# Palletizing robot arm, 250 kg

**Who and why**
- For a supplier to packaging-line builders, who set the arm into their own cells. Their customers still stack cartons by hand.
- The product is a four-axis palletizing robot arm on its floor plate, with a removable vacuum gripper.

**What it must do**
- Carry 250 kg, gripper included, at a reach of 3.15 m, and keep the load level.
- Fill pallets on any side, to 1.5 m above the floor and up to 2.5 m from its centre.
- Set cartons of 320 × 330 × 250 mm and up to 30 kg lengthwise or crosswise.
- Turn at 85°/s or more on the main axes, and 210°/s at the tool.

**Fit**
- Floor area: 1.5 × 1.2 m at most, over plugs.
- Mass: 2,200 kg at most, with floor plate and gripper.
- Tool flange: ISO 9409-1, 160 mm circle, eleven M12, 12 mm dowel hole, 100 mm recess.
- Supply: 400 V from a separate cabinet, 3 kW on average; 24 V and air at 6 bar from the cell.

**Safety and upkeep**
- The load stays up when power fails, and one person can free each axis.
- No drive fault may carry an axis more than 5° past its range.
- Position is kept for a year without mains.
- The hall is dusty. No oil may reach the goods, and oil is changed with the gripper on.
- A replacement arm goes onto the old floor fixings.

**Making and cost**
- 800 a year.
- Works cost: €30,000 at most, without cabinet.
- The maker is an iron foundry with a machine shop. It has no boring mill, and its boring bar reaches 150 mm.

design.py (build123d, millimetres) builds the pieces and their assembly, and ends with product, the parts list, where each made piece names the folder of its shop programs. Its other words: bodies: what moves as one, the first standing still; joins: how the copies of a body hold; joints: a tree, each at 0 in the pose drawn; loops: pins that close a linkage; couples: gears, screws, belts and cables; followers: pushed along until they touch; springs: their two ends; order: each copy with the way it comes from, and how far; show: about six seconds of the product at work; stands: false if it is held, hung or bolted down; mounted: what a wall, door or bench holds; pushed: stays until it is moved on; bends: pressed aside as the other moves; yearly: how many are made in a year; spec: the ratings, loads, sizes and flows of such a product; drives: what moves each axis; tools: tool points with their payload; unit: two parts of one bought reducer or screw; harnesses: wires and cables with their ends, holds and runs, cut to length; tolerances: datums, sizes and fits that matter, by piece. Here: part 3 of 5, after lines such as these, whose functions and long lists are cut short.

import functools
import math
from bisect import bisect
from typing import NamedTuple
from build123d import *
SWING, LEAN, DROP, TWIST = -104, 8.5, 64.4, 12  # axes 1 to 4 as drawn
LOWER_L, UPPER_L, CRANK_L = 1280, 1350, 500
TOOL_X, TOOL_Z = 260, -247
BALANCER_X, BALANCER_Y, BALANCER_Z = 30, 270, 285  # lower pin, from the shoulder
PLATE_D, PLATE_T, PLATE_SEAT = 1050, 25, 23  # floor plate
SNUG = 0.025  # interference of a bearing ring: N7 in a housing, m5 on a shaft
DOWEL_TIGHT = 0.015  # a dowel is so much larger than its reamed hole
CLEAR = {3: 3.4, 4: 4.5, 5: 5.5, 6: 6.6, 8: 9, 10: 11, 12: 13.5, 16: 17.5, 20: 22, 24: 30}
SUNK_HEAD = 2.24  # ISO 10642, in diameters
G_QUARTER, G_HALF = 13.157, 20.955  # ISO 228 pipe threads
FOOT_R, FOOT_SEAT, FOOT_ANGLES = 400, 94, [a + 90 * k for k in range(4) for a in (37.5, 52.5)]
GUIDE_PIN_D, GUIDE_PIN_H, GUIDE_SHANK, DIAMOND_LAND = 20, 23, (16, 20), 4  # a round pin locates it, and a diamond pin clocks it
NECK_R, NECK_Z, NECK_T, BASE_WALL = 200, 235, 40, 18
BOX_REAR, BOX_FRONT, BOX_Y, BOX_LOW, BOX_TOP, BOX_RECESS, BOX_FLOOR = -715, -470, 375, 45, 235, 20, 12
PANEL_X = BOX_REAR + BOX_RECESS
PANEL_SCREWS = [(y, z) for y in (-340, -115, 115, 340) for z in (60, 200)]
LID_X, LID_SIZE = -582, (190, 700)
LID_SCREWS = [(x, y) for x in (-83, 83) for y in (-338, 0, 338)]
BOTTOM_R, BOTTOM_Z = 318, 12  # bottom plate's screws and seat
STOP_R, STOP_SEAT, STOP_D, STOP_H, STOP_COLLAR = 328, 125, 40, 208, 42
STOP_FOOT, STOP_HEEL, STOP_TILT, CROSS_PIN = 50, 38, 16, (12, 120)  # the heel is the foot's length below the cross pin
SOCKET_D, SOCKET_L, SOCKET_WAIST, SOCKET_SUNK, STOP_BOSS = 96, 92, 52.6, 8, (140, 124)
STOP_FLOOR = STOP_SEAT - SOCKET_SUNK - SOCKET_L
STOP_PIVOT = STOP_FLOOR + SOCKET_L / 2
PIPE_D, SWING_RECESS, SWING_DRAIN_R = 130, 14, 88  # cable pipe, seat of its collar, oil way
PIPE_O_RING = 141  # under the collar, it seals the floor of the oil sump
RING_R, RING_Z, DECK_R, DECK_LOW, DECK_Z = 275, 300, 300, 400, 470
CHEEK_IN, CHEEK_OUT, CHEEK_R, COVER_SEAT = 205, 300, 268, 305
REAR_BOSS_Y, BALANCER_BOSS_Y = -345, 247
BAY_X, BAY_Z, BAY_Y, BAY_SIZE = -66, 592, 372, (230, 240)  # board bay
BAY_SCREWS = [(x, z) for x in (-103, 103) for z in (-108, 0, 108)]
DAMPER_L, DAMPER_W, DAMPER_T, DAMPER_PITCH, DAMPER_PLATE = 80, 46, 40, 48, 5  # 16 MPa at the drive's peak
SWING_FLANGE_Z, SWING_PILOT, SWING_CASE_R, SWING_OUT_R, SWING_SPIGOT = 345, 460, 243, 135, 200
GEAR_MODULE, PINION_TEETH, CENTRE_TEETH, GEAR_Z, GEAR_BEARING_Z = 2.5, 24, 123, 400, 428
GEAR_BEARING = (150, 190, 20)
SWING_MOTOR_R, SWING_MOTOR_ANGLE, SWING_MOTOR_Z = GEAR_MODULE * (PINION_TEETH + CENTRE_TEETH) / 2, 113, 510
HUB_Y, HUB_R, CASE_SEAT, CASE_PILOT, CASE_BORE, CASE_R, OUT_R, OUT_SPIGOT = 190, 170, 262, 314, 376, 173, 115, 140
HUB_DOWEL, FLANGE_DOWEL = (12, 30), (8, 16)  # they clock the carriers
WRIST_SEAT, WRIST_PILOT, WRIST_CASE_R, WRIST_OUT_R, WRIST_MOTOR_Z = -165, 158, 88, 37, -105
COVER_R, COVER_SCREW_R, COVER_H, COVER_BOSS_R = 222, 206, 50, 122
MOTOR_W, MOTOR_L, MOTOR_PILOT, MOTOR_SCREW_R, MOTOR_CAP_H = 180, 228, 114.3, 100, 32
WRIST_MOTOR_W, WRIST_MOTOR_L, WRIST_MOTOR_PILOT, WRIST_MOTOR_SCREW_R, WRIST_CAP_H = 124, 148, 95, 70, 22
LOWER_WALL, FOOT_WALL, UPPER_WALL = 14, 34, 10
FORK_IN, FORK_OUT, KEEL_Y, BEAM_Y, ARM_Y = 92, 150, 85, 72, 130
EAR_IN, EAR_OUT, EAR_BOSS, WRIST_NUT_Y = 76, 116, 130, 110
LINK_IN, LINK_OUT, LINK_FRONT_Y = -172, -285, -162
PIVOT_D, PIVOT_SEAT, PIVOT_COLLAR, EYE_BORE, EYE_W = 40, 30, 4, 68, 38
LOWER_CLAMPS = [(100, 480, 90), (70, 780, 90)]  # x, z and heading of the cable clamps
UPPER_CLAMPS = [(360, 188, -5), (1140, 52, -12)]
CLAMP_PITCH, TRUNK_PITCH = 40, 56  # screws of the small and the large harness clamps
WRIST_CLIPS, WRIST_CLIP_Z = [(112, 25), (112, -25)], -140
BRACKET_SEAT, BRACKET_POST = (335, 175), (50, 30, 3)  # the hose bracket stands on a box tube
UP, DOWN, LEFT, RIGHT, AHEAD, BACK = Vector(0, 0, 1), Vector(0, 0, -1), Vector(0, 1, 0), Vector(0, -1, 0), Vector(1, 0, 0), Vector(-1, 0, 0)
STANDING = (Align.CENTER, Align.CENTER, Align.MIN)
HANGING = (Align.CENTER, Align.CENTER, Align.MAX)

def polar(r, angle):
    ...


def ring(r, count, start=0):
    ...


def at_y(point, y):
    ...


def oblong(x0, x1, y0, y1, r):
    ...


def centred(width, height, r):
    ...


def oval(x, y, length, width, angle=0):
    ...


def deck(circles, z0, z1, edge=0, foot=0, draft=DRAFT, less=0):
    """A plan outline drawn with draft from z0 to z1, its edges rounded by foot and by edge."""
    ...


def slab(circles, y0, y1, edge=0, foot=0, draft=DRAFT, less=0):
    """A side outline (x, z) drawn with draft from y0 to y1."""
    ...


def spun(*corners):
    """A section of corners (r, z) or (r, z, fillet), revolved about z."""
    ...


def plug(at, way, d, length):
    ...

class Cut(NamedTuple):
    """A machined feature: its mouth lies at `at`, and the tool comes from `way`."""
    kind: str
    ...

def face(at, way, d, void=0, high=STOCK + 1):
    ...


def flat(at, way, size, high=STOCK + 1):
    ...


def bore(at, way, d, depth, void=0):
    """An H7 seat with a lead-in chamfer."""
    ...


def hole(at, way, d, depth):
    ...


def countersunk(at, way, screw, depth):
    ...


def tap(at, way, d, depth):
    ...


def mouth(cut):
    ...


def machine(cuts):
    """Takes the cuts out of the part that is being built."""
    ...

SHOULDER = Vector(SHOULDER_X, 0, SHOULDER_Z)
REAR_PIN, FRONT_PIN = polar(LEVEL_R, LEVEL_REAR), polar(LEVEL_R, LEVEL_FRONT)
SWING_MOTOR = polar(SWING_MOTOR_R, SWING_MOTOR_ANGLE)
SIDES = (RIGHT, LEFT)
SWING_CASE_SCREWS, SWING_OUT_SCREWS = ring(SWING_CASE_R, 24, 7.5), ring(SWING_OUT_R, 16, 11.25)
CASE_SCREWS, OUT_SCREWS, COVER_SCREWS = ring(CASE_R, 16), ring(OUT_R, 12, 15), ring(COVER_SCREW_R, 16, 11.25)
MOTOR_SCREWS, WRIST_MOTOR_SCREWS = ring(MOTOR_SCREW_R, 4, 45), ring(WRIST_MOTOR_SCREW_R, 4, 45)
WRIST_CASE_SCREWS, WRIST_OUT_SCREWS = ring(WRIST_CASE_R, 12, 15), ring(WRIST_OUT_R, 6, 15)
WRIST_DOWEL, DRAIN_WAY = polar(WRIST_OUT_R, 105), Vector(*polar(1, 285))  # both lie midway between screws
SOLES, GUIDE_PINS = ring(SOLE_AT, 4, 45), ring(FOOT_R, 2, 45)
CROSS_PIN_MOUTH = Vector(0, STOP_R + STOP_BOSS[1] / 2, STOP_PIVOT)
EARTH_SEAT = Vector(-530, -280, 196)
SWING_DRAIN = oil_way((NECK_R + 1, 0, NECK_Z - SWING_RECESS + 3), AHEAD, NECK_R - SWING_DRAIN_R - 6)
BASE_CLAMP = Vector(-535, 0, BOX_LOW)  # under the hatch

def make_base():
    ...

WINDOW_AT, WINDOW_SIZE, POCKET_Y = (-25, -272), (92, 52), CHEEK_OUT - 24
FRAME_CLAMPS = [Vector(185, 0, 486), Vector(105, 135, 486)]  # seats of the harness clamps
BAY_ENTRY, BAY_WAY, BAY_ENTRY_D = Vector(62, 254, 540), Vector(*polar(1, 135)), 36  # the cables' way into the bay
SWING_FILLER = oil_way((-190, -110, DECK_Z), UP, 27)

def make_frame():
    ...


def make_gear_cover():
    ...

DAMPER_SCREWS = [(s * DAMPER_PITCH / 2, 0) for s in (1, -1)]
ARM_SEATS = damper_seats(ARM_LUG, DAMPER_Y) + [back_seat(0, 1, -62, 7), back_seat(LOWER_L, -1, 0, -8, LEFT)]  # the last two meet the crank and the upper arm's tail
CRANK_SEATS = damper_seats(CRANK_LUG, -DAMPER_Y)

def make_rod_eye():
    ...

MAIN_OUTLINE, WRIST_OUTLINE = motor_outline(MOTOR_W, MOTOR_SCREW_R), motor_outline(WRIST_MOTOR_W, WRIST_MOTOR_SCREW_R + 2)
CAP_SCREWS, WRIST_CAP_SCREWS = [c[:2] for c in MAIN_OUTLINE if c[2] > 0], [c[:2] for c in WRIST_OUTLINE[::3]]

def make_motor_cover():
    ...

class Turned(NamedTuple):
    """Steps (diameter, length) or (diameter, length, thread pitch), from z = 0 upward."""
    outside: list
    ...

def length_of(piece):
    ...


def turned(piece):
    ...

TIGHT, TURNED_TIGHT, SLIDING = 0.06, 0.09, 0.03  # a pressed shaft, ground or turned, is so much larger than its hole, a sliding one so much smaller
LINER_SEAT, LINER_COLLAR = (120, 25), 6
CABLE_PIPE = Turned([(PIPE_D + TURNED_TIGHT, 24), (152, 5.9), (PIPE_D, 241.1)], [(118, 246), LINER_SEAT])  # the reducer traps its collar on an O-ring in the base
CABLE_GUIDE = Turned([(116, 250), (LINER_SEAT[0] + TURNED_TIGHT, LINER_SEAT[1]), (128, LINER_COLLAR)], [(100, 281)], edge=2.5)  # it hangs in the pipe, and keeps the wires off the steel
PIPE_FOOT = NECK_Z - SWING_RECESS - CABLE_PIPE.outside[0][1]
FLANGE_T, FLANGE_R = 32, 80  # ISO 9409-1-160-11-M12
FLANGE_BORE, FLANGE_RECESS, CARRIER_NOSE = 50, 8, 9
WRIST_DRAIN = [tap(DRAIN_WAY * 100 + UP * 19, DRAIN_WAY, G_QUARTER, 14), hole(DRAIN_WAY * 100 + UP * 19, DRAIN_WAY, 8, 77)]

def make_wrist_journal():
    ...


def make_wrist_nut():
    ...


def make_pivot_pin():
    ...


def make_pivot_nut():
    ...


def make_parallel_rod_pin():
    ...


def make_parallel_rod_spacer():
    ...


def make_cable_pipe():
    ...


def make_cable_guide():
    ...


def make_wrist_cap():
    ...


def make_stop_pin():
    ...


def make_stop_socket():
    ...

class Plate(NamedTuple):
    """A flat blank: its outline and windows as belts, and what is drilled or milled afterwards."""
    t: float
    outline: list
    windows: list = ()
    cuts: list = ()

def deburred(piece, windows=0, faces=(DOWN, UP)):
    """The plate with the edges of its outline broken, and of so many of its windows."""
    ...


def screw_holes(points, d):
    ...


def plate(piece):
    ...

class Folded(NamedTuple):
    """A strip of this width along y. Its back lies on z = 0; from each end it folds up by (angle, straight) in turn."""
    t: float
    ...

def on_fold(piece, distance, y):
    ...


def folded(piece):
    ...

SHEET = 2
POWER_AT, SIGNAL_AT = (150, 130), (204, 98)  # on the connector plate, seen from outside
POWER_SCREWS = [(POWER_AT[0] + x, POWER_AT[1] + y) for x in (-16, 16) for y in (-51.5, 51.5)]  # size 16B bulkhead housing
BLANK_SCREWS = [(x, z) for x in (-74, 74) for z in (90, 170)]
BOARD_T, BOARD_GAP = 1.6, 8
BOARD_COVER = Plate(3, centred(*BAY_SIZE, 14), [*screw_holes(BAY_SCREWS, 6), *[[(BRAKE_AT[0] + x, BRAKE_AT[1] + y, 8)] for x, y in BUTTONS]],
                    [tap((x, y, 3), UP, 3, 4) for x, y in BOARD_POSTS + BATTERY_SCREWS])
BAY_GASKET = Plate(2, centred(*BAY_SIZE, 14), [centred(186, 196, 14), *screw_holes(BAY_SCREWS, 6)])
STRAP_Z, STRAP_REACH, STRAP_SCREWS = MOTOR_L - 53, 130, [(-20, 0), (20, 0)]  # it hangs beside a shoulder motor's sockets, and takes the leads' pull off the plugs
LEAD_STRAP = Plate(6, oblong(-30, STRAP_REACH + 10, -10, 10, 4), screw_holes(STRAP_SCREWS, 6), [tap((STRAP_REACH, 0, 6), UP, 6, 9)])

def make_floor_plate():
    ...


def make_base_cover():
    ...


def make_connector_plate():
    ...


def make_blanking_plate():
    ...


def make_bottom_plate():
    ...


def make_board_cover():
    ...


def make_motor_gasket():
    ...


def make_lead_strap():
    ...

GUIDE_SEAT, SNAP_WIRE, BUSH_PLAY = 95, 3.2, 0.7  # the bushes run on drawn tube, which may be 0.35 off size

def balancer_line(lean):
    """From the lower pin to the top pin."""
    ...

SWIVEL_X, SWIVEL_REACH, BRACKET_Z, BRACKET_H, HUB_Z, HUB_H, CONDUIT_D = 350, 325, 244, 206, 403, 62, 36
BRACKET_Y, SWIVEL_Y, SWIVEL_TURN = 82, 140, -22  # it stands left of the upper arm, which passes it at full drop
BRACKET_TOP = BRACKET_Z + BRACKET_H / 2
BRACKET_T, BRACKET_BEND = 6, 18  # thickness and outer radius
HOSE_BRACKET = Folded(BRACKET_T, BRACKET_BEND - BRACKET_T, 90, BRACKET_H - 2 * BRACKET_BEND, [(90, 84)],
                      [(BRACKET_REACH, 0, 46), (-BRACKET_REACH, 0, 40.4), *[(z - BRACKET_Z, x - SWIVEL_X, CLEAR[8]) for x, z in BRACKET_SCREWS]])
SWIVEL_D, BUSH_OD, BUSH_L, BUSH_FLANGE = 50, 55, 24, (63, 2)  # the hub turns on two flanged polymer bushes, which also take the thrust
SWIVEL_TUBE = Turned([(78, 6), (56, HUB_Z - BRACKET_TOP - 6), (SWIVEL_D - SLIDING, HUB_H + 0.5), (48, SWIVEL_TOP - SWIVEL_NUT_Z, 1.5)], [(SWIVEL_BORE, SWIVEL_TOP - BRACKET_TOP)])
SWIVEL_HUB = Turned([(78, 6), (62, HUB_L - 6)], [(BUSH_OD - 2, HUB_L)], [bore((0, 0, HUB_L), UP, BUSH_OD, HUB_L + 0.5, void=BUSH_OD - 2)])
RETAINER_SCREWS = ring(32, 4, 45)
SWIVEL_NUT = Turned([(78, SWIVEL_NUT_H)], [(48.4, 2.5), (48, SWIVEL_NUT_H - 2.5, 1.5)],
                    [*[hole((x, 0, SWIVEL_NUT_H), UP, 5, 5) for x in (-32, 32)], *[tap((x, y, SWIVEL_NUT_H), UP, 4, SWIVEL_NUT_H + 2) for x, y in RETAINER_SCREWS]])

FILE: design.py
BUSH_RETAINER = Plate(SHEET, [(0, 0, 39)], [[(0, 0, 20)], *screw_holes(RETAINER_SCREWS, 4)])
TAB_X, HOSE_ROD_L, RING_D, RING_BOSS = 198, 150, 44, 38  # a threaded rod through the arm's end carries the ring
SWIVEL_ARM = Plate(8, [(32, 13, 1), (TAB_X - 1, 13, 1), (TAB_X - 1, 30, 1), (32, 52, 1)])
SWIVEL_TAB = Plate(6, oblong(-12, 12, -12, 34, 2), screw_holes([(0, 0)], 8))


def make_hose_bracket():
    return folded(HOSE_BRACKET)


def make_bracket_post():
    width, height, wall = BRACKET_POST
    with BuildPart() as post:
        with BuildSketch():
            RectangleRounded(width, height, 2 * wall)
            RectangleRounded(width - 2 * wall, height - 2 * wall, wall, mode=Mode.SUBTRACT)
        extrude(amount=EAR_IN + BRACKET_Y)
    return post.part


def make_swivel_tube():
    return turned(SWIVEL_TUBE)


def make_swivel_hub():
    return turned(SWIVEL_HUB)


def make_swivel_nut():
    return turned(SWIVEL_NUT)


def make_swivel_arm():
    return plate(SWIVEL_ARM)


def make_swivel_tab():
    return plate(SWIVEL_TAB)


def make_bush_retainer():
    return plate(BUSH_RETAINER)


def make_swivel_bush():
    """ISO 3547; once pressed in, its bore is E10."""
    return stepped(0, [BUSH_FLANGE, (BUSH_OD + TURNED_TIGHT, BUSH_L - BUSH_FLANGE[1])], SWIVEL_D + 0.1)


def make_hose_ring():
    """A two-screw pipe clamp, in which the conduit slides; its boss points to -x."""
    with BuildPart() as clamp:
        Cylinder(RING_D / 2 + 3, 16)
        Box(6, RING_D + 36, 16)
        add(plug((0, 0, 0), BACK, 13, RING_BOSS))
        drill_through([(0, 0)], RING_D, -8, 16)
        fillet([e for e in clamp.edges().filter_by(GeomType.CIRCLE) if abs(e.radius - RING_D / 2) < 0.01], 1.2)
        add(plug((-RING_BOSS, 0, 0), AHEAD, 8, 12), mode=Mode.SUBTRACT)
        add([on((3, s * (RING_D / 2 + 11), 0), AHEAD) * button_screw(6, 16) for s in (1, -1)])
    return clamp.part


# ================================================================ vacuum gripper: z = 0 on the tool flange
GRIP_X, GRIP_Y, ADAPTER_T, TOP_T, POST_H, VACUUM_T, FOAM_T = 346, 346, 10, 20, 130, 25, 8
TOP_Z = -ADAPTER_T - SHEET - TOP_T
VACUUM_Z = TOP_Z - POST_H
# The adapter plate stays on the flange. The gripper is built and tried on a bench, and hangs on it by four screws from above.
GRIP_SCREWS, HANGER_SCREWS, CENTRE_D, NOSE_D = ring(FLANGE_R, 6, 30), [(x, y) for x in (-78, 78) for y in (-148, 148)], 20, 16
POST_SIZE = (25, 60)
POST_Y = GRIP_Y / 2 - POST_SIZE[1] / 2
POST_SCREWS = [(0, s * POST_Y + y) for s in (-1, 1) for y in (-16, 16)]
EDGE_SCREWS, LOW_SCREWS = [(x, TOP_Z + z) for x in (-62, 62) for z in (5, TOP_T - 5)], [(0, VACUUM_Z + z) for z in (46, 30)]
SIDE_SCREWS, HEAD_SEAT = EDGE_SCREWS + LOW_SCREWS, 6  # so much of the top plate lies under the heads of the posts' screws
EJECTOR_SCREWS = [(x, y) for x in (-100, 10) for y in (-42, 42)]
HOOD = Folded(SHEET, 4, GRIP_Y, 186, [(46, 105), (44, 67)], [*[(x, y, 20) for x, y in GRIP_SCREWS], *[(x, y, CLEAR[10]) for x, y in HANGER_SCREWS], (0, 0, CENTRE_D + 1), (FLANGE_R, 0, 13),
                                                             (93 + 40, 0, 32.5), (-93 - 35, 0, 30.5)])
ADAPTER_PLATE = deburred(Plate(ADAPTER_T, centred(204, 334, 6), screw_holes(GRIP_SCREWS, 12), [
    bore((FLANGE_R, 0, ADAPTER_T), UP, 12, ADAPTER_T + 1), bore((0, 0, ADAPTER_T), UP, CENTRE_D, ADAPTER_T + 1), *[countersunk((x, y, ADAPTER_T), UP, 10, ADAPTER_T + 1) for x, y in HANGER_SCREWS]]), faces=[UP])
CENTRING_BOSS = Turned([(NOSE_D - 0.06, 12), (CENTRE_D + TIGHT, ADAPTER_T), (100 - 0.08, 6)])  # for the recess of ISO 9409-1-160
GRIPPER_TOP = Plate(TOP_T, centred(184, GRIP_Y, 2), [[(x, y, 10)] for x, y in GRIP_SCREWS], [
    *[hole((x, y, HEAD_SEAT), UP, CLEAR[8], HEAD_SEAT + 1) for x, y in POST_SCREWS], *[tap((x, y, TOP_T), UP, 10, TOP_T + 3) for x, y in HANGER_SCREWS],
    bore((0, 0, TOP_T), UP, NOSE_D, TOP_T + 1), bore((FLANGE_R, 0, TOP_T), UP, 12, TOP_T + 1),
    *[face((x, y, HEAD_SEAT), UP, 15, high=TOP_T - HEAD_SEAT) for x, y in POST_SCREWS], *[tap(way * GRIP_Y / 2 + (x, 0, z - TOP_Z), way, 5, 14) for way in SIDES for x, z in EDGE_SCREWS]])
GRIPPER_SIDE = deburred(Plate(SHEET, [(-170, VACUUM_Z + 4, 3), (170, VACUUM_Z + 4, 3), (167, -92, 6), (93, -16.5, 6), (-93, -16.5, 6), (-167, -92, 6)],
                              [[(20, -108, 7), (130, -108, 7), (80, -45, 7), (20, -45, 7)], [(-130, -108, 7), (-20, -108, 7), (-20, -45, 7), (-80, -45, 7)], *screw_holes(SIDE_SCREWS, 5)]), windows=2)
POST_CUTS = [*[tap((0, y, z), way, 8, 18) for y in (-16, 16) for z, way in ((0, DOWN), (POST_H, UP))], *[tap((0, POST_SIZE[1] / 2, z - VACUUM_Z), LEFT, 5, 14) for _, z in LOW_SCREWS]]
SUCTION_X, SUCTION_Y, SUCTION_CELL, VACUUM_PORT, SENSING_PORT = range(-125, 126, 50), range(-90, 91, 45), (42, 37), -45, (-110, -90)
PAD_OUTLINE, PAD_HOLES = centred(GRIP_X - 8, GRIP_Y - 4, 8), [[(x, y, 7.5)] for x, y in POST_SCREWS]
# An open cell draws 12 litres a minute through its hole in this sheet, so the others keep their vacuum.
RESTRICTOR = Plate(1, PAD_OUTLINE, [*[[(x, y, 0.6)] for x in SUCTION_X for y in SUCTION_Y], *PAD_HOLES])
SUCTION_PAD = Plate(FOAM_T, PAD_OUTLINE, [*[[(x + dx, y + dy, r) for dx, dy, r in centred(*SUCTION_CELL, 4)] for x in SUCTION_X for y in SUCTION_Y], *PAD_HOLES])
PAD_Z = VACUUM_Z - VACUUM_T - RESTRICTOR.t - FOAM_T
VACUUM_CUTS = [*[flat((0, y, 5), DOWN, (280, 22), high=5) for y in SUCTION_Y], flat((VACUUM_PORT, 0, 5), DOWN, (24, 190), high=5),  # the lands between the channels carry the sheet
               tap((*SENSING_PORT, VACUUM_T), UP, 5, VACUUM_T - 3),
               hole((VACUUM_PORT, 0, 5), DOWN, 20, VACUUM_T), *[face((x, y, 10), DOWN, 15, high=10) for x, y in POST_SCREWS],
               *[hole((x, y, 10), DOWN, CLEAR[8], VACUUM_T - 9) for x, y in POST_SCREWS], *[tap((x, y, VACUUM_T), UP, 5, 12) for x, y in EJECTOR_SCREWS]]
VACUUM_PLATE = deburred(Plate(VACUUM_T, centred(GRIP_X, GRIP_Y + 2 * SHEET, 2), cuts=VACUUM_CUTS))


def make_gripper_hood():
    return folded(HOOD)


def make_adapter_plate():
    return plate(ADAPTER_PLATE)


def make_centring_boss():
    return turned(CENTRING_BOSS)


def make_restrictor_sheet():
    return plate(RESTRICTOR)


def make_gripper_top_plate():
    return plate(GRIPPER_TOP)


def make_gripper_side():
    return plate(GRIPPER_SIDE)


def make_gripper_post():
    with BuildPart() as post:
        Box(*POST_SIZE, POST_H, align=STANDING)
        machine(POST_CUTS)
    return post.part


def make_vacuum_plate():
    return plate(VACUUM_PLATE)


# ================================================================ bought units
def drill_through(points, d, z, depth):
    with Locations(*[(x, y, z) for x, y in points]):
        Cylinder(d / 2, depth, align=STANDING, mode=Mode.SUBTRACT)


def stepped(z, outside, bore_d=0):
    """Diameters and lengths from z upward, round a plain bore."""
    corners = [(bore_d / 2, z)]
    for d, length in outside:
        corners += [(d / 2, z), (d / 2, z + length)]
        z += length
    return spun(*corners, (bore_d / 2, z))


def o_ring_groove(bore_d, cord, z, x=0):
    """In a face; the ring is squeezed by 22%."""
    add(stepped(z, [(bore_d + 2.7 * cord, 0.78 * cord)], bore_d).translate((x, 0, 0)), mode=Mode.SUBTRACT)


def pilot_groove(pilot, z):
    """Round a pilot, for a 3 mm cord that the bore squeezes by 17%."""
    add(stepped(z - 2, [(pilot + 1, 4)], pilot - PILOT_RING), mode=Mode.SUBTRACT)


# ---------------------------------------------------------------- cycloidal reducers: of the catalogue's class and mass
PILOT_PLAY, PILOT_RING, CARRIER_RINGS = 0.06, 5, (170, 255)  # one O-ring lies inside the carrier's screws, one outside
CENTRE_TAPS = {32: (12, 28), 19: (6, 16)}  # a motor shaft's diameter: thread and depth of its DIN 332 centre hole
PINION_SCREWS = {12: (60, 40), 6: (35, 25)}  # that thread: length and grip of the screw that holds the pinion on


def make_swing_reducer_case():
    with BuildPart() as case:
        add(stepped(NECK_Z + 5, [(392, SWING_FLANGE_Z - NECK_Z - 35), (520, 30), (SWING_PILOT - PILOT_PLAY, 12), (440, GEAR_Z - SWING_FLANGE_Z - 17)], 331))
        drill_through(SWING_CASE_SCREWS, CLEAR[12], SWING_FLANGE_Z - 30, 30)
        pilot_groove(SWING_PILOT, SWING_FLANGE_Z + 6)
    return case.part


def make_swing_reducer_carrier():
    with BuildPart() as carrier:
        add(stepped(NECK_Z - 8, [(SWING_SPIGOT - PILOT_PLAY, 8), (330.9, GEAR_Z - NECK_Z - 1)], 138))
        drill_through(SWING_OUT_SCREWS, 16, NECK_Z, 36)
        drill_through([(SWING_DRAIN_R, 0)], 10, NECK_Z - 8, GEAR_Z - NECK_Z + 8)
        o_ring_groove(220, 3.5, NECK_Z)
    return carrier.part


def make_centre_gear():
    return stepped(GEAR_Z - 0.5, [(200, 0.5), (GEAR_MODULE * CENTRE_TEETH - 1, 25), (160, GEAR_BEARING_Z - GEAR_Z - 25), (GEAR_BEARING[0] + SNUG, GEAR_BEARING[2])], 138)


def make_shoulder_reducer_case():
    with BuildPart() as case:
        add(stepped(HUB_Y + 8, [(CASE_PILOT - 4, CASE_SEAT - HUB_Y - 24), (CASE_PILOT - PILOT_PLAY, 16), (370, 20), (316, 14)], 280))
        drill_through(CASE_SCREWS, CLEAR[12], CASE_SEAT, 20)
        pilot_groove(CASE_PILOT, CASE_SEAT - 6)
    return case.part


def make_shoulder_reducer_carrier():
    with BuildPart() as carrier:
        add(stepped(HUB_Y - 6, [(OUT_SPIGOT - PILOT_PLAY, 6), (279.9, 110)]))
        drill_through(OUT_SCREWS, CLEAR[16], HUB_Y, 110)
        drill_through(OUT_SCREWS, 26, HUB_Y + 92, 18)
        drill_through([(0, 0)], 37, HUB_Y + 60, 50)
        drill_through([(0, OUT_R)], HUB_DOWEL[0] + 0.2, HUB_Y, 20)
        for bore_d in CARRIER_RINGS:
            o_ring_groove(bore_d, 3.5, HUB_Y)
    return carrier.part

def make_wrist_reducer_case():
    with BuildPart() as case:
        add(stepped(WRIST_SEAT - 45, [(160, 20), (190, 25), (WRIST_PILOT - PILOT_PLAY, 12)], 110))
        add(deck(oblong(-10, 10, 75, 97, 2), WRIST_SEAT - 43, WRIST_SEAT - 18, draft=0))  # pad of the zero mark
        drill_through(WRIST_CASE_SCREWS, CLEAR[8], WRIST_SEAT - 25, 25)
        pilot_groove(WRIST_PILOT, WRIST_SEAT + 6)
    return case.part


def make_wrist_reducer_carrier():
    with BuildPart() as carrier:
        add(stepped(TOOL_Z + FLANGE_T - CARRIER_NOSE, [(FLANGE_BORE - SLIDING, CARRIER_NOSE), (109.9, 68)], 23))
        drill_through(WRIST_OUT_SCREWS, 12, TOOL_Z + FLANGE_T, 24)
        drill_through([WRIST_DOWEL], FLANGE_DOWEL[0] + 0.1, TOOL_Z + FLANGE_T, 12)
        add(plug((0, 0, WRIST_SEAT - 35), DRAIN_WAY, 8, 60), mode=Mode.SUBTRACT)  # the foot of the gear room is open to the bore
        pilot_groove(FLANGE_BORE, TOOL_Z + FLANGE_T - CARRIER_NOSE / 2)
    return carrier.part


def input_gear(shaft, out, steps):
    """A keyed pinion, warmed and shrunk on under a motor's flange, and screwed against the shaft's end; steps run upward to 8 below the flange."""
    foot, screw = -8 - sum(length for _, length in steps), CENTRE_TAPS[shaft][0]
    with BuildPart() as gear:
        add(stepped(foot, steps, CLEAR[screw]))
        drill_through([(0, 0)], shaft - 0.015, -out, out)
        drill_through([(0, 0)], 1.5 * screw + 2, foot, -out - PINION_SCREWS[screw][1] - foot)
        with Locations((shaft / 2, 0, 0)):
            Box(shaft / 5, shaft / 3.2, out, align=HANGING, mode=Mode.SUBTRACT)
    return gear.part


# ---------------------------------------------------------------- servo motors: flange on z = 0, sockets toward -x on the main motors, toward +y on the wrist's
class Motor(NamedTuple):
    width: float
    length: float
    pilot: float
    outline: list
    screws: list
    screw: float
    cap_screws: list
    shaft: float
    out: float


MAIN_MOTOR = Motor(MOTOR_W, MOTOR_L, MOTOR_PILOT, MAIN_OUTLINE, MOTOR_SCREWS, 12, CAP_SCREWS, 32, 45)
WRIST_MOTOR = Motor(WRIST_MOTOR_W, WRIST_MOTOR_L, WRIST_MOTOR_PILOT, WRIST_OUTLINE, WRIST_MOTOR_SCREWS, 8, WRIST_CAP_SCREWS, 19, 32)
MOTOR_FLANGE = 20
MAIN_SOCKETS = [Vector(-MOTOR_W / 2 - 4, y, MOTOR_L - 18) for y in (0, 28, -28)]  # power, brake and thermistor, resolver
STRAP_TAPS = [tap((-MOTOR_W / 2, y, STRAP_Z), BACK, 6, 12) for y, _ in STRAP_SCREWS]
WRIST_SOCKETS = [Vector(x, WRIST_MOTOR_W / 2 + 20, WRIST_MOTOR_L - 52) for x in (-16, 16)]


def motor_stator(m):
    with BuildPart() as stator:
        add(deck(centred(m.width, m.width, m.width / 9), 0, MOTOR_FLANGE, draft=0))
        add(deck(m.outline, 0, m.length, draft=0))
        Cylinder(m.pilot / 2, 4, align=HANGING)
        drill_through(m.screws, CLEAR[m.screw], 0, MOTOR_FLANGE)
        drill_through(m.screws, 1.5 * m.screw + 1, MOTOR_FLANGE, m.length)
        drill_through(m.cap_screws, 5, m.length - 14, 14)
        drill_through([(0, 0)], m.shaft + 0.06, -4, m.length)
        drill_through([(0, 0)], 0.6 * m.width + 1.5, MOTOR_FLANGE, 0.6 * m.length)
        drill_through([(0, 0)], 0.7 * m.width, 0.8 * m.length, m.length)
        o_ring_groove(round(m.pilot) + 8, 3, 0)
        if m is MAIN_MOTOR:
            add([plug(at, AHEAD, d, 8) for at, d in zip(MAIN_SOCKETS, (28, 16, 16))])
            machine(STRAP_TAPS)
        else:  # terminal box, and the plate of its sockets
            add(slab(oblong(-42, 42, m.length - 49, m.length - 1, 8), m.width / 2 - 5, m.width / 2 + 36, edge=5))
            add(deck(oblong(-36, 36, m.width / 2 - 5, m.width / 2 + 39, 3), m.length - 52, m.length - 47, draft=0))
    return stator.part


def motor_rotor(m):
    screw, depth = CENTRE_TAPS[m.shaft]
    with BuildPart() as rotor:
        add(stepped(-m.out, [(m.shaft, m.out + MOTOR_FLANGE + 2), (0.6 * m.width, 0.6 * m.length - 4), (m.shaft, 0.4 * m.length - MOTOR_FLANGE + 12)]))
        with Locations((m.shaft / 2, 0, -10)):
            Box(m.shaft / 5, m.shaft / 3.2, m.out - 12, align=HANGING)
        drill_through([(0, 0)], screw, -m.out, depth)
    return rotor.part


def pinion_screw(m):
    """In its place under the motor."""
    screw = CENTRE_TAPS[m.shaft][0]
    length, grip = PINION_SCREWS[screw]
    return on((0, 0, -m.out - grip), DOWN) * cap_screw(screw, length)


def motor_brake(m):
    return stepped(0.8 * m.length, [(0.68 * m.width, 0.16 * m.length)], m.shaft + 1)


def motor_resolver(m):
    return stepped(0.96 * m.length, [(m.shaft + 32, 0.04 * m.length + 10)], m.shaft + 1)


# ---------------------------------------------------------------- bearings and seals
def taper_cup(size):
    """The outer ring's back lies on z = 0."""
    d, od, _, _, wide = size
    wall = (od - d) / 2
    return spun((od / 2 - 0.36 * wall, 0), (od / 2, 0, 1.5), (od / 2, wide), (od / 2 - 0.14 * wall, wide))


def taper_cone(size):
    """The inner ring with its rollers; its back lies on z = T."""
    d, od, total, wide, cup = size
    wall = (od - d) / 2
    race = lambda z: od / 2 - (0.36 - 0.22 * z / cup) * wall - 0.04
    return spun((d / 2, total - wide), (d / 2 + 0.3 * wall, total - wide), (d / 2 + 0.3 * wall, 3), (race(3), 3), (race(cup - 1), cup - 1), (d / 2 + 0.5 * wall, cup + 1), (d / 2 + 0.5 * wall, total), (d / 2, total, 1.5))


def roller_outer(d, od, wide):
    rib, race = od / 2 - 0.2 * (od - d), od / 2 - (od - d) / 8
    return spun((rib, 0), (od / 2, 0, 1), (od / 2, wide, 1), (rib, wide), (rib, wide - 2.9), (race, wide - 2.9), (race, 2.9), (rib, 2.9))


def roller_inner(d, od, wide):
    """The inner ring with its rollers and seals."""
    rib, race = d / 2 + 0.2 * (od - d), od / 2 - (od - d) / 8 - 0.04
    return spun((d / 2, 0, 1), (rib, 0), (rib, 3), (race, 3), (race, wide - 3), (rib, wide - 3), (rib, wide), (d / 2, wide, 1))


def lip_seal(d, od, wide):
    """Its rubber rim is 0.3 over size, its lip 0.6 under."""
    return spun((d / 2 + 1, 0), (od / 2 + 0.15, 0), (od / 2 + 0.15, wide), (od / 2 - 2, wide), (od / 2 - 2, 2), (d / 2 + 3, 2), (d / 2 + 3, wide - 1), (d / 2 - 0.3, wide - 2))


def make_flange_cap():
    """A rubber-covered cup, 0.3 over size."""
    with BuildPart() as cup:
        Cylinder(FLANGE_BORE / 2 + 0.15, 7, align=STANDING)
        drill_through([(0, 0)], FLANGE_BORE - 4, 2, 5)
    return cup.part


def o_ring(bore_d, cord):
    with BuildPart() as seal:
        Torus((bore_d + cord) / 2, cord / 2)
    return seal.part


def make_snap_ring():
    """DIN 7993 B."""
    with BuildPart() as clip:
        Torus(GUIDE_SEAT / 2, SNAP_WIRE / 2, major_angle=320, align=None)
    return clip.part


def ring_nut(d, od, wide):
    """DIN 981."""
    with BuildPart() as nut:
        add(spun((d / 2, 0), (od / 2 - 4, 0), (od / 2, 3), (od / 2, wide), (d / 2, wide)))
        with PolarLocations(od / 2, 4):
            Box(6, 7, 3 * wide, mode=Mode.SUBTRACT)
    return nut.part


# ---------------------------------------------------------------- fasteners and fittings
def hexagon(flats, z, height, mode=Mode.ADD):
    extrude(Face(Wire.make_polygon([(x, y, z) for x, y in ring(flats / math.sqrt(3), 6)])), height, dir=UP, mode=mode)


@functools.cache
def cap_screw(d, length):
    """ISO 4762."""
    head, key = {3: (5.5, 2.5), 4: (7, 3), 5: (8.5, 4), 6: (10, 5), 8: (13, 6), 10: (16, 8), 12: (18, 10), 16: (24, 14), 20: (30, 17)}[d]
    with BuildPart() as screw:
        add(stepped(-length, [(d, length), (head, d)]))
        hexagon(key, 0.45 * d, d, Mode.SUBTRACT)
    return screw.part


@functools.cache
def button_screw(d, length):
    """ISO 7380."""
    head, high, key = {4: (7.6, 2.2, 2.5), 5: (9.5, 2.75, 3), 6: (10.5, 3.3, 4)}[d]
    with BuildPart() as screw:
        add(spun((0, -length), (d / 2, -length), (d / 2, 0), (head / 2, 0), (0.45 * head, 0.4 * high), (0.25 * head, high), (0, high)))
        hexagon(key, 0.4 * high, high, Mode.SUBTRACT)
    return screw.part


@functools.cache
def sunk_screw(d, length):
    """ISO 10642."""
    head = round(SUNK_HEAD * d, 1)
    with BuildPart() as screw:
        add(spun((0, -length), (d / 2, -length), (d / 2, (d - head) / 2), (head / 2, 0), (0, 0)))
        hexagon(d - 4, -0.4 * d, d, Mode.SUBTRACT)
    return screw.part


def set_screw(d, length):
    """ISO 4026."""
    with BuildPart() as screw:
        Cylinder(d / 2, length, align=HANGING)
        hexagon(d / 2, -0.6 * d, d, Mode.SUBTRACT)
    return screw.part


def dowel(d, length, cuts=()):
    """ISO 2338, m6; with a thread to pull it by, ISO 8735."""
    return turned(Turned([(d + DOWEL_TIGHT, length)], cuts=cuts, edge=d / 10))


def guide_pin(play):
    """Its shank is m6; its head stands on the floor plate, and has so much play in the base."""
    return turned(Turned([(GUIDE_SHANK[0] + DOWEL_TIGHT, GUIDE_SHANK[1]), (GUIDE_PIN_D - play, GUIDE_PIN_H)], edge=2))


def make_diamond_pin():
    """Its lands face along y; along x it gives 0.13 each way."""
    with BuildPart() as pin:
        add(guide_pin(0.06))
        with BuildSketch(Plane.XY.offset(GUIDE_SHANK[1])):
            Circle(GUIDE_PIN_D)
            RegularPolygon((GUIDE_PIN_D + DIAMOND_LAND) / 2, 4, mode=Mode.SUBTRACT)
            with GridLocations(GUIDE_PIN_D, 0, 2, 1):
                Rectangle(2, GUIDE_PIN_D)
        extrude(amount=GUIDE_PIN_H, mode=Mode.SUBTRACT)
    return pin.part


def hex_bolt(d, length, flats, high):
    """ISO 4017."""
    with BuildPart() as bolt:
        Cylinder(d / 2, length, align=HANGING)
        hexagon(flats, 0, high)
    return bolt.part


def hex_nut(d, flats, high):
    with BuildPart() as nut:
        hexagon(flats, 0, high)
        drill_through([(0, 0)], d, 0, high)
    return nut.part


def make_standoff():
    with BuildPart() as post:
        hexagon(5.5, 0, BOARD_GAP)
        Cylinder(1.5, 3, align=HANGING)
        drill_through([(0, 0)], 3, 2, BOARD_GAP)
    return post.part


def make_oil_plug():
    """DIN 908, G1/2."""
    with BuildPart() as bung:
        add(stepped(-14, [(G_HALF, 14), (26, 4)]))
        hexagon(10, -3.5, 8, Mode.SUBTRACT)
    return bung.part


def make_taper_plug():
    """DIN 906, R1/4."""
    with BuildPart() as bung:
        add(stepped(-11, [(G_QUARTER, 10)]))
        hexagon(7, -6, 6, Mode.SUBTRACT)
    return bung.part


def make_drain_coupling():
    with BuildPart() as coupling:
        add(stepped(-12, [(G_HALF, 12), (24, 22), (36, 14)]))
        hexagon(27, 0, 8)
        add(deck(oval(-38, -18, 74, 8, 26), 30, 33, draft=0))  # the dust cap's strap
    return coupling.part


def make_damper():
    """A block on a steel plate; the screws' heads lie deep in it."""
    with BuildPart() as block:
        add(deck(centred(DAMPER_L, DAMPER_W, 5), 0, DAMPER_T, edge=3, draft=0))
        drill_through(DAMPER_SCREWS, CLEAR[8], 0, DAMPER_PLATE)
        drill_through(DAMPER_SCREWS, 14, DAMPER_PLATE, DAMPER_T)
    return block.part


def make_stop_sleeve():
    """It shuts the socket, and rights the pin."""
    spigot, hollow, grip = SOCKET_D / 2 + 0.6, SOCKET_D / 2 - 8, STOP_FOOT / 2 - 0.5
    with BuildPart() as sleeve:
        add(spun((hollow, -SOCKET_SUNK), (spigot, -SOCKET_SUNK), (spigot, 0), (spigot - 4, 0), (grip + 9, 20), (grip + 9, STOP_COLLAR, 4), (grip, STOP_COLLAR), (grip, 24)))
    return sleeve.part


CLAMP_H, SIGNAL_H, SIGNAL_D = 42, 14, 9  # from a clamp's foot to the middle of its bore; height and size of a second bore, for the signal harness


def cable_clamp(bore_d, hole_d, pitch=CLAMP_PITCH, signal=False):
    with BuildPart() as clamp:
        Box(24, pitch + 14, CLAMP_H + pitch / 2, align=STANDING)
        add([plug((-15, 0, z), AHEAD, d, 30) for z, d in [(CLAMP_H, bore_d), (SIGNAL_H, SIGNAL_D)][:1 + signal]], mode=Mode.SUBTRACT)
        chamfer(clamp.edges().filter_by(GeomType.CIRCLE), 1.5)
        drill_through([(0, s * pitch / 2) for s in (1, -1)], hole_d, 0, CLAMP_H + pitch)
    return clamp.part


JAW_H, JAW_BORES = 35, [(7, 19), (-13, SIGNAL_D)]  # place and size


def make_clamp_jaw():
    """One of the two like halves of the base's clamp; they meet on z = 0."""
    with BuildPart() as jaw:
        Box(24, TRUNK_PITCH + 14, JAW_H, align=STANDING)
        add([plug((-15, y, 0), AHEAD, d, 30) for y, d in JAW_BORES], mode=Mode.SUBTRACT)
        drill_through([(0, s * TRUNK_PITCH / 2) for s in (1, -1)], CLEAR[6], 0, JAW_H)
    return jaw.part


GROMMET_L, GROMMET_BORES = 20, [(7, 17), (-9.5, SIGNAL_D)]  # place and size


def make_bay_grommet():
    """It is slit, closed round the cables, and pushed into its hole."""
    with BuildPart() as grommet:
        add(stepped(-3, [(BAY_ENTRY_D + 7, 3), (BAY_ENTRY_D + 2, GROMMET_L - 3)]))
        for x, d in GROMMET_BORES:
            drill_through([(x, 0)], d, -3, GROMMET_L)
    return grommet.part


CLIP_REACH, CLIP_D, LEADS_D = 20, 16, 18


def make_window_grommet():
    """It is slit, closed round a shoulder motor's leads, and pushed into the cheek's window from within."""
    with BuildPart() as grommet:
        add(deck(oval(0, 0, *WINDOW_SIZE), -3, 0, draft=0, less=-4))
        add(deck(oval(0, 0, *WINDOW_SIZE), 0, 12, draft=0, less=-1.5))
        drill_through([(0, 0)], LEADS_D, -3, 15)
    return grommet.part


def clip_loop(d):
    return Vector(0, CLIP_REACH, d / 2 + 2.5)


def p_clip(d):
    """Its screw stands on the origin, its loop lies along x."""
    with BuildPart() as clip:
        add(deck(oblong(-7.5, 7.5, -8, CLIP_REACH, 3), 0, 2, draft=0))
        add(plug(clip_loop(d) + BACK * 7.5, AHEAD, d + 4, 15))
        add(plug(clip_loop(d) + BACK * 8, AHEAD, d, 16), mode=Mode.SUBTRACT)
        drill_through([(0, 0)], CLEAR[6], 0, 2)
    return clip.part


# ---------------------------------------------------------------- electrics and pneumatics
def make_power_socket():
    with BuildPart() as socket:
        add(deck(centred(43, 113, 4), 0, 4, draft=0))
        add(deck(centred(43, 93, 4), 4, 26, draft=0))
        add(deck(centred(34, 84, 2), 0, -14, draft=0))
        add(plug((-27, 0, 15), AHEAD, 8, 54))
        drill_through([(x - POWER_AT[0], y - POWER_AT[1]) for x, y in POWER_SCREWS], CLEAR[4], 0, 4)
    return socket.part


POWER_ENTRY = Plane((0, -18, 34), z_dir=(0, -1, 1.4))


def make_power_plug():
    with BuildPart() as hood:
        add(deck(centred(43, 93, 5), 0, 55, edge=3))
        add(POWER_ENTRY * stepped(0, [(36, 44), (30, 6)]))
        add(plug((-27, 0, 10), AHEAD, 8, 54))
    return hood.part


def make_power_lever():
    """It hooks over the pins of socket and hood."""
    with BuildPart() as lever:
        add(Plane.YZ * deck([(-6, 12, 6), (14, 12, 6), (48, 38, 7), (-6, 39, 6)], -25, 25, draft=0))
        add(deck(oblong(-21.6, 21.6, -20, 50, 1), 0, 50, draft=0), mode=Mode.SUBTRACT)
        add([Plane.YZ * deck(oval(-10, z, 28, 8), -30, 30, draft=0) for z in (15, 36)], mode=Mode.SUBTRACT)
    return lever.part


def make_signal_socket():
    return stepped(-12, [(25, 12), (32, 3), (23, 12)])


def make_signal_plug():
    return stepped(0, [(28, 24), (25, 28), (20, 20)]).cut(plug((0, 0, 0), UP, 23, 8))


def make_battery():
    with BuildPart() as pack:
        add(deck(centred(92, 26, 3), 0, 3, draft=0))
        add(deck(centred(68, 26, 5), 3, 42, edge=3, draft=0))
        drill_through([(-40, 0), (40, 0)], CLEAR[3], 0, 3)
    return pack.part


def make_button_cap():
    """It sits in its hole like a grommet; a raised rim guards the button against a stray push."""
    return spun((0, -1), (7.5, -1), (8, -6), (11, -6, 1), (11, 0), (8.2, 0), (8.2, 3), (8.9, 3), (8, 4.5), (3, 4.5), (3, 5.5), (0, 5.5))


def make_conduit_gland():
    """A bulkhead coupling: the arm's air hose and user cable plug in from below, and the gripper's loop stays with it."""
    with BuildPart() as gland:
        add(stepped(-12, [(40, 12), (52, 14)]))
        drill_through([(0, 0)], CONDUIT_D, 4, 10)
    return gland.part


CONNECTOR_BEND, CONNECTOR_H, CONNECTOR_L = 72, 30, 55


def make_gripper_connector():
    """An elbow with air and signal contacts, through the hood's slope."""
    with BuildPart() as elbow:
        add(stepped(-12, [(32, 12), (42, CONNECTOR_H)]))
        with Locations((0, 0, CONNECTOR_H)):
            Sphere(23)
        add(plug((0, 0, CONNECTOR_H), at_y(polar(1, 90 - CONNECTOR_BEND), 0), 44, CONNECTOR_L))
        add(plug((0, 0, CONNECTOR_H), at_y(polar(1, 90 - CONNECTOR_BEND), 0), CONDUIT_D + 3, CONNECTOR_L), mode=Mode.SUBTRACT)
    return elbow.part


VALVES_X = (0, -42)  # supply and blow-off


def make_ejector():
    """To let go, the blow-off valve feeds 200 litres a minute in behind the non-return valve: the 0.55 litre under it fill in 0.1 s."""
    with BuildPart() as ejector:
        add(deck(oblong(-110, 20, -50, 50, 5), 0, 4, draft=0))
        add(deck(oblong(-110, 20, -32, 32, 5), 4, 50, edge=3, draft=0))
        add([deck(oblong(x - 20, x + 20, -22, 22, 4), 50, 78, edge=2, draft=0) for x in VALVES_X])
        add(plug((-110, 0, 27), BACK, 36, 45))  # silencer
        drill_through(EJECTOR_SCREWS, CLEAR[5], 0, 4)
        drill_through([(VACUUM_PORT, 0)], 20, 0, 30)
        o_ring_groove(26, 3, 0, VACUUM_PORT)
    return ejector.part


def make_sensing_fitting():
    """Push-in, M5, for 4 mm hose."""
    with BuildPart() as fitting:
        add(stepped(-4, [(5, 4), (9.8, 16.7)]))
        hexagon(10, 0, 4)
        drill_through([(0, 0)], 2.5, -4, 21)
    return fitting.part


def make_vacuum_switch():
    with BuildPart() as switch:
        Cylinder(15, 24, align=HANGING)
        add(deck(centred(34, 60, 6), 0, 3, edge=1, draft=0))
        add(plug((0, -8, -24), DOWN, 9, 6))  # push-in port
    return switch.part


def make_sensor_box():
    with BuildPart() as box:
        add(deck(oblong(-30, 10, VACUUM_Z + 22, VACUUM_Z + 60, 3), 0, 2, draft=0))
        add(deck(oblong(-110, -10, VACUUM_Z + 44, VACUUM_Z + 114, 3), 0, 60, edge=2, draft=0))
        drill_through(LOW_SCREWS, CLEAR[5], 0, 2)
    return box.part


CARTON = (320, 330, 250)


def make_carton():
    with BuildPart() as carton:
        Box(*CARTON, align=HANGING)
    return carton.part


# ================================================================ places
def on(at, way, x_dir=None):
    """A place whose z points along way."""
    return Location(Plane(at, x_dir=x_dir, z_dir=way) if x_dir else mouth(Cut("", Vector(at), way, 0, 0)))


def beside(way, y, point=(0, 0)):
    """A place y out to that side, with z outward and y up."""
    return on(at_y(point, way.Y * y), way, AHEAD if way == RIGHT else BACK)


def spread(place, points, z, piece, way=UP):
    return [place * on((x, y, z), way) * piece for x, y in points]


BASE = Pos(0, 0, PLATE_SEAT) * Rot(0, 0, 90)
PANEL = BASE * on((PANEL_X, 0, 0), BACK, RIGHT)
FRAME = BASE * Rot(0, 0, SWING)
BAY = FRAME * on((BAY_X, BAY_Y + BAY_GASKET.t + BOARD_COVER.t, BAY_Z), RIGHT, AHEAD)
GROMMET = FRAME * on(BAY_ENTRY, BAY_WAY, UP)
BOARD_Z = BOARD_COVER.t + BOARD_GAP
HUB = FRAME * Pos(SHOULDER)
CHEEKS = [HUB * beside(way, 0) for way in (LEFT, RIGHT)]  # axis 2, axis 3
COVERS = [side * Pos(0, 0, COVER_SEAT) for side in CHEEKS]
MOTORS = [FRAME * Pos(*SWING_MOTOR, SWING_MOTOR_Z) * Rot(0, 0, 180), COVERS[0] * Pos(0, 0, COVER_H) * Rot(0, 0, 180), COVERS[1] * Pos(0, 0, COVER_H)]
LOWER, CRANK = HUB * Rot(0, LEAN, 0), HUB * Rot(0, DROP, 0)
ELBOW = LOWER * Pos(0, 0, LOWER_L)
LEVEL = ELBOW * Rot(0, -LEAN, 0)
UPPER = LEVEL * Rot(0, DROP, 0)
WRIST = UPPER * Pos(UPPER_L, 0, 0) * Rot(0, -DROP, 0)
DRUM = WRIST * Pos(TOOL_X, 0, 0)
TOOL_MOTOR = DRUM * Pos(0, 0, WRIST_MOTOR_Z)
TOOL = DRUM * Pos(0, 0, TOOL_Z) * Rot(0, 0, TWIST)
TAILS = [link * Pos(-CRANK_L, 0, 0) for link in (CRANK, UPPER)]
PARALLEL = TAILS[0] * Rot(0, LEAN - DROP, 0)
PIVOTS = [HUB * beside(RIGHT, -REAR_BOSS_Y, REAR_PIN), LEVEL * beside(RIGHT, -REAR_BOSS_Y, REAR_PIN), LEVEL * beside(LEFT, LINK_FRONT_Y, FRONT_PIN),
          WRIST * beside(RIGHT, EAR_OUT, FRONT_PIN), HUB * beside(LEFT, BALANCER_BOSS_Y, (BALANCER_X, BALANCER_Z)), ELBOW * beside(LEFT, BALANCER_BOSS_Y)]
EYE_OFF = PIVOT_COLLAR + EYE_W / 2
RODS = [(HUB * Pos(at_y(REAR_PIN, REAR_BOSS_Y - EYE_OFF)) * Rot(0, LEAN, 0), LOWER_L), (LEVEL * Pos(at_y(FRONT_PIN, LINK_FRONT_Y + EYE_OFF)) * Rot(0, 90 + DROP, 0), UPPER_L)]
CAN = LEVEL * on((0, BALANCER_Y, 0), balancer_line(LEAN).normalized())
SWIVEL = WRIST * Pos(SWIVEL_X, SWIVEL_Y, 0) * Rot(0, 0, SWIVEL_TURN)
HOSE_ROD = SWIVEL * on((0, 0, HUB_Z), AHEAD)
GLAND = SWIVEL * Pos(0, 0, BRACKET_TOP - BRACKET_H + BRACKET_T)
HOOD_AT = TOOL * Pos(0, 0, -ADAPTER_T) * Rot(180, 0, 0)
CONNECTOR, SWITCH = (HOOD_AT * on_fold(HOOD, *h[:2]) * Rot(180, 0, 0) for h in HOOD.holes[-2:])
SENSOR_BOX = TOOL * on((0, GRIP_Y / 2 + SHEET, 0), LEFT, BACK)
ARM_CLAMPS = [link * on((x, y, z), RIGHT, at_y(polar(1, heading), 0)) for link, clamps, y in ((LOWER, LOWER_CLAMPS, ARM_Y - LOWER_WALL), (UPPER, UPPER_CLAMPS, BEAM_Y - UPPER_WALL)) for x, z, heading in clamps]
BASE_JAWS = BASE * Pos(BASE_CLAMP + UP * (BOX_FLOOR + JAW_H))
DECK_CLAMPS = [FRAME * Pos(at) * Rot(0, 0, turn) for at, turn in zip(FRAME_CLAMPS, (0, 90))]
CLAMP_SCREWS, TRUNK_SCREWS = ([(0, s * pitch / 2) for s in (1, -1)] for pitch in (CLAMP_PITCH, TRUNK_PITCH))
DAMPERS = [link * Location(seat) for link, seats in ((LOWER, ARM_SEATS), (CRANK, CRANK_SEATS)) for seat in seats]
CLIPS = [WRIST * on((x, y, WRIST_CLIP_Z), DOWN, Vector(*polar(1, heading))) for (x, y), heading in zip(WRIST_CLIPS, (215, -35))]
WINDOWS = [HUB * beside(way, POCKET_Y, WINDOW_AT) for way in (LEFT, RIGHT)]
STRAPS = [motor * on((-MOTOR_W / 2, 0, STRAP_Z), BACK, down) for motor, down in zip(MOTORS[1:], (LEFT, RIGHT))]
LEAD_CLIPS = [DECK_CLAMPS[1] * Pos(*CLAMP_SCREWS[1], CLAMP_H + CLAMP_PITCH / 2) * Rot(0, 0, -105),
              *[strap * Pos(STRAP_REACH, 0, LEAD_STRAP.t) * Rot(0, 0, turn) for strap, turn in zip(STRAPS, (195, -15))]]
OVERSEAT = 0.39  # an O-ring's middle lies so many cords deep in its groove

if __name__ == "__main__":
    gear_cover, motor_cover, rod_eye, pivot_pin, pivot_nut = make_gear_cover(), make_motor_cover(), make_rod_eye(), make_pivot_pin(), make_pivot_nut()
    rod_pin, rod_spacer, wrist_journal, wrist_cap = make_parallel_rod_pin(), make_parallel_rod_spacer(), make_wrist_journal(), make_wrist_cap()
    gripper_post, gripper_side, wrist_nut = make_gripper_post(), make_gripper_side(), make_wrist_nut()
    reducer_case, reducer_carrier, reducer_pinion = make_shoulder_reducer_case(), make_shoulder_reducer_carrier(), input_gear(32, 45, [(36, 46), (52, 44)])
    stator, rotor, brake, resolver = (part(MAIN_MOTOR) for part in (motor_stator, motor_rotor, motor_brake, motor_resolver))
    floor_bolt, floor_washer, oil_plug, drain, damper = hex_bolt(24, 120, 36, 15), stepped(0, [(44, 4)], 25), make_oil_plug(), make_drain_coupling(), make_damper()
    arm_clamp, wrist_clip, standoff, button_cap, taper_plug = cable_clamp(18, 6), p_clip(CLIP_D), make_standoff(), make_button_cap(), make_taper_plug()
    base_jaw, lead_strap, lead_clip, window_grommet = make_clamp_jaw(), make_lead_strap(), p_clip(LEADS_D), make_window_grommet()
    motor_gasket, swivel_bush = make_motor_gasket(), make_swivel_bush()
    assembly = Compound(children=[
        Rot(0, 0, 90) * make_floor_plate(),  # Floor plate-1
        BASE * Pos(*GUIDE_PINS[0], -GUIDE_SHANK[1]) * guide_pin(0.02),  # Guide pin-1
        BASE * Pos(*GUIDE_PINS[1], -GUIDE_SHANK[1]) * Rot(0, 0, 45) * make_diamond_pin(),  # Diamond pin-1
        BASE * make_base(),  # Base-1
        BASE * Pos(EARTH_SEAT + UP) * cap_screw(6, 12),  # Earth screw-1
        *spread(BASE, [polar(FOOT_R, a) for a in FOOT_ANGLES], FOOT_SEAT, floor_washer),  # Floor washer
        *spread(BASE, [polar(FOOT_R, a) for a in FOOT_ANGLES], FOOT_SEAT + 4, floor_bolt),  # Floor bolt
        BASE * Pos(LID_X, 0, BOX_TOP) * make_base_cover(),  # Base cover-1
        PANEL * make_connector_plate(),  # Connector plate-1
        PANEL * Pos(0, 0, 3) * make_blanking_plate(),  # Blanking plate-1
        BASE * Pos(0, 0, BOTTOM_Z - SHEET) * make_bottom_plate(),  # Bottom plate-1
        BAY * make_board_cover(),  # Board cover-1
        *spread(BASE * Pos(LID_X, 0, 0), LID_SCREWS, BOX_TOP + SHEET, button_screw(6, 12)),  # Plate screw
        *spread(PANEL, PANEL_SCREWS, 3, button_screw(6, 12)),  # Plate screw
        *spread(BASE, ring(BOTTOM_R, 4, 18), BOTTOM_Z - SHEET, button_screw(6, 12), DOWN),  # Plate screw
        *spread(BAY, BAY_SCREWS, 0, button_screw(6, 12), DOWN),  # Plate screw
        *spread(PANEL, BLANK_SCREWS, 3 + SHEET, button_screw(4, 12)),  # Panel screw
        *spread(PANEL, POWER_SCREWS, 7, button_screw(4, 12)),  # Panel screw
        *spread(PANEL, BLANK_SCREWS + POWER_SCREWS, 0, hex_nut(4, 7, 3.2), DOWN),  # Panel nut
        PANEL * Pos(*POWER_AT, 3) * make_power_socket(),  # Power socket-1
        PANEL * Pos(*POWER_AT, 29) * make_power_plug(),  # Power plug-1
        PANEL * Pos(*POWER_AT, 3) * make_power_lever(),  # Power lever-1
        PANEL * Pos(*SIGNAL_AT, 3) * make_signal_socket(),  # Signal socket-1
        PANEL * Pos(*SIGNAL_AT, -3.5) * hex_nut(25, 30, 3.5),  # Signal socket nut-1
        PANEL * Pos(*SIGNAL_AT, 10) * make_signal_plug(),  # Signal plug-1
        *[BASE_JAWS * Rot(0, turn, 0) * base_jaw for turn in (180, 0)],  # Base cable clamp
        *spread(BASE_JAWS, TRUNK_SCREWS, JAW_H, cap_screw(6, 80)),  # Base clamp screw
        BASE * Pos(0, 0, PIPE_FOOT) * make_cable_pipe(),  # Cable pipe-1
        BASE * Pos(0, 0, PIPE_FOOT + length_of(CABLE_PIPE) + LINER_COLLAR - length_of(CABLE_GUIDE)) * make_cable_guide(),  # Cable guide-1
        BASE * Pos(0, STOP_R, STOP_SEAT) * make_stop_sleeve(),  # Stop sleeve-1
        BASE * Pos(0, STOP_R, STOP_FLOOR) * make_stop_socket(),  # Stop socket-1
        BASE * Pos(0, STOP_R, STOP_PIVOT - STOP_HEEL) * make_stop_pin(),  # Stop pin-1
        BASE * on(CROSS_PIN_MOUTH + RIGHT * 2, RIGHT) * dowel(*CROSS_PIN, [tap((0, 0, 0), DOWN, 6, 12)]),  # Cross pin-1
        BASE * make_swing_reducer_carrier(),  # Swing reducer carrier-1
        BASE * Pos(0, 0, NECK_Z + 3.5 * OVERSEAT) * o_ring(220, 3.5),  # Swing O-ring-1

        BASE * Pos(0, 0, NECK_Z - SWING_RECESS - 3.5 * OVERSEAT) * o_ring(PIPE_O_RING, 3.5),  # Pipe O-ring-1
        *[link * Location(mouth(port[0])) * taper_plug for link, port in ((BASE, SWING_DRAIN), (FRAME, SWING_FILLER), (TOOL, WRIST_DRAIN))],  # Taper plug
        *spread(BASE, SWING_OUT_SCREWS, NECK_Z - NECK_T, cap_screw(16, 70), DOWN),  # Swing carrier screw

        FRAME * make_frame(),  # Frame-1
        FRAME * make_swing_reducer_case(),  # Swing reducer case-1
        FRAME * Pos(0, 0, SWING_FLANGE_Z + 6) * o_ring(SWING_PILOT - PILOT_RING, 3),  # Swing case O-ring-1
        FRAME * make_centre_gear(),  # Swing centre gear-1
        MOTORS[0] * input_gear(32, 45, [(GEAR_MODULE * PINION_TEETH - 1, 26), (52, 76)]),  # Swing pinion-1
        *spread(FRAME, SWING_CASE_SCREWS, SWING_FLANGE_Z - 30, cap_screw(12, 55), DOWN),  # Swing case screw
        FRAME * on((0, 0, DECK_Z - 2), DOWN) * lip_seal(PIPE_D, PIPE_D + 30, 12),  # Pipe seal-1
        FRAME * Pos(0, 0, GEAR_BEARING_Z) * roller_outer(*GEAR_BEARING),  # Centre gear bearing outer ring-1
        FRAME * Pos(0, 0, GEAR_BEARING_Z) * roller_inner(*GEAR_BEARING),  # Centre gear bearing inner ring-1
        *[side * reducer_case for side in CHEEKS],  # Shoulder reducer case
        *[side * Pos(0, 0, CASE_SEAT - 6) * o_ring(CASE_PILOT - PILOT_RING, 3) for side in CHEEKS],  # Shoulder case O-ring
        *[link * beside(way, 0) * reducer_carrier for link, way in ((LOWER, LEFT), (CRANK, RIGHT))],  # Shoulder reducer carrier
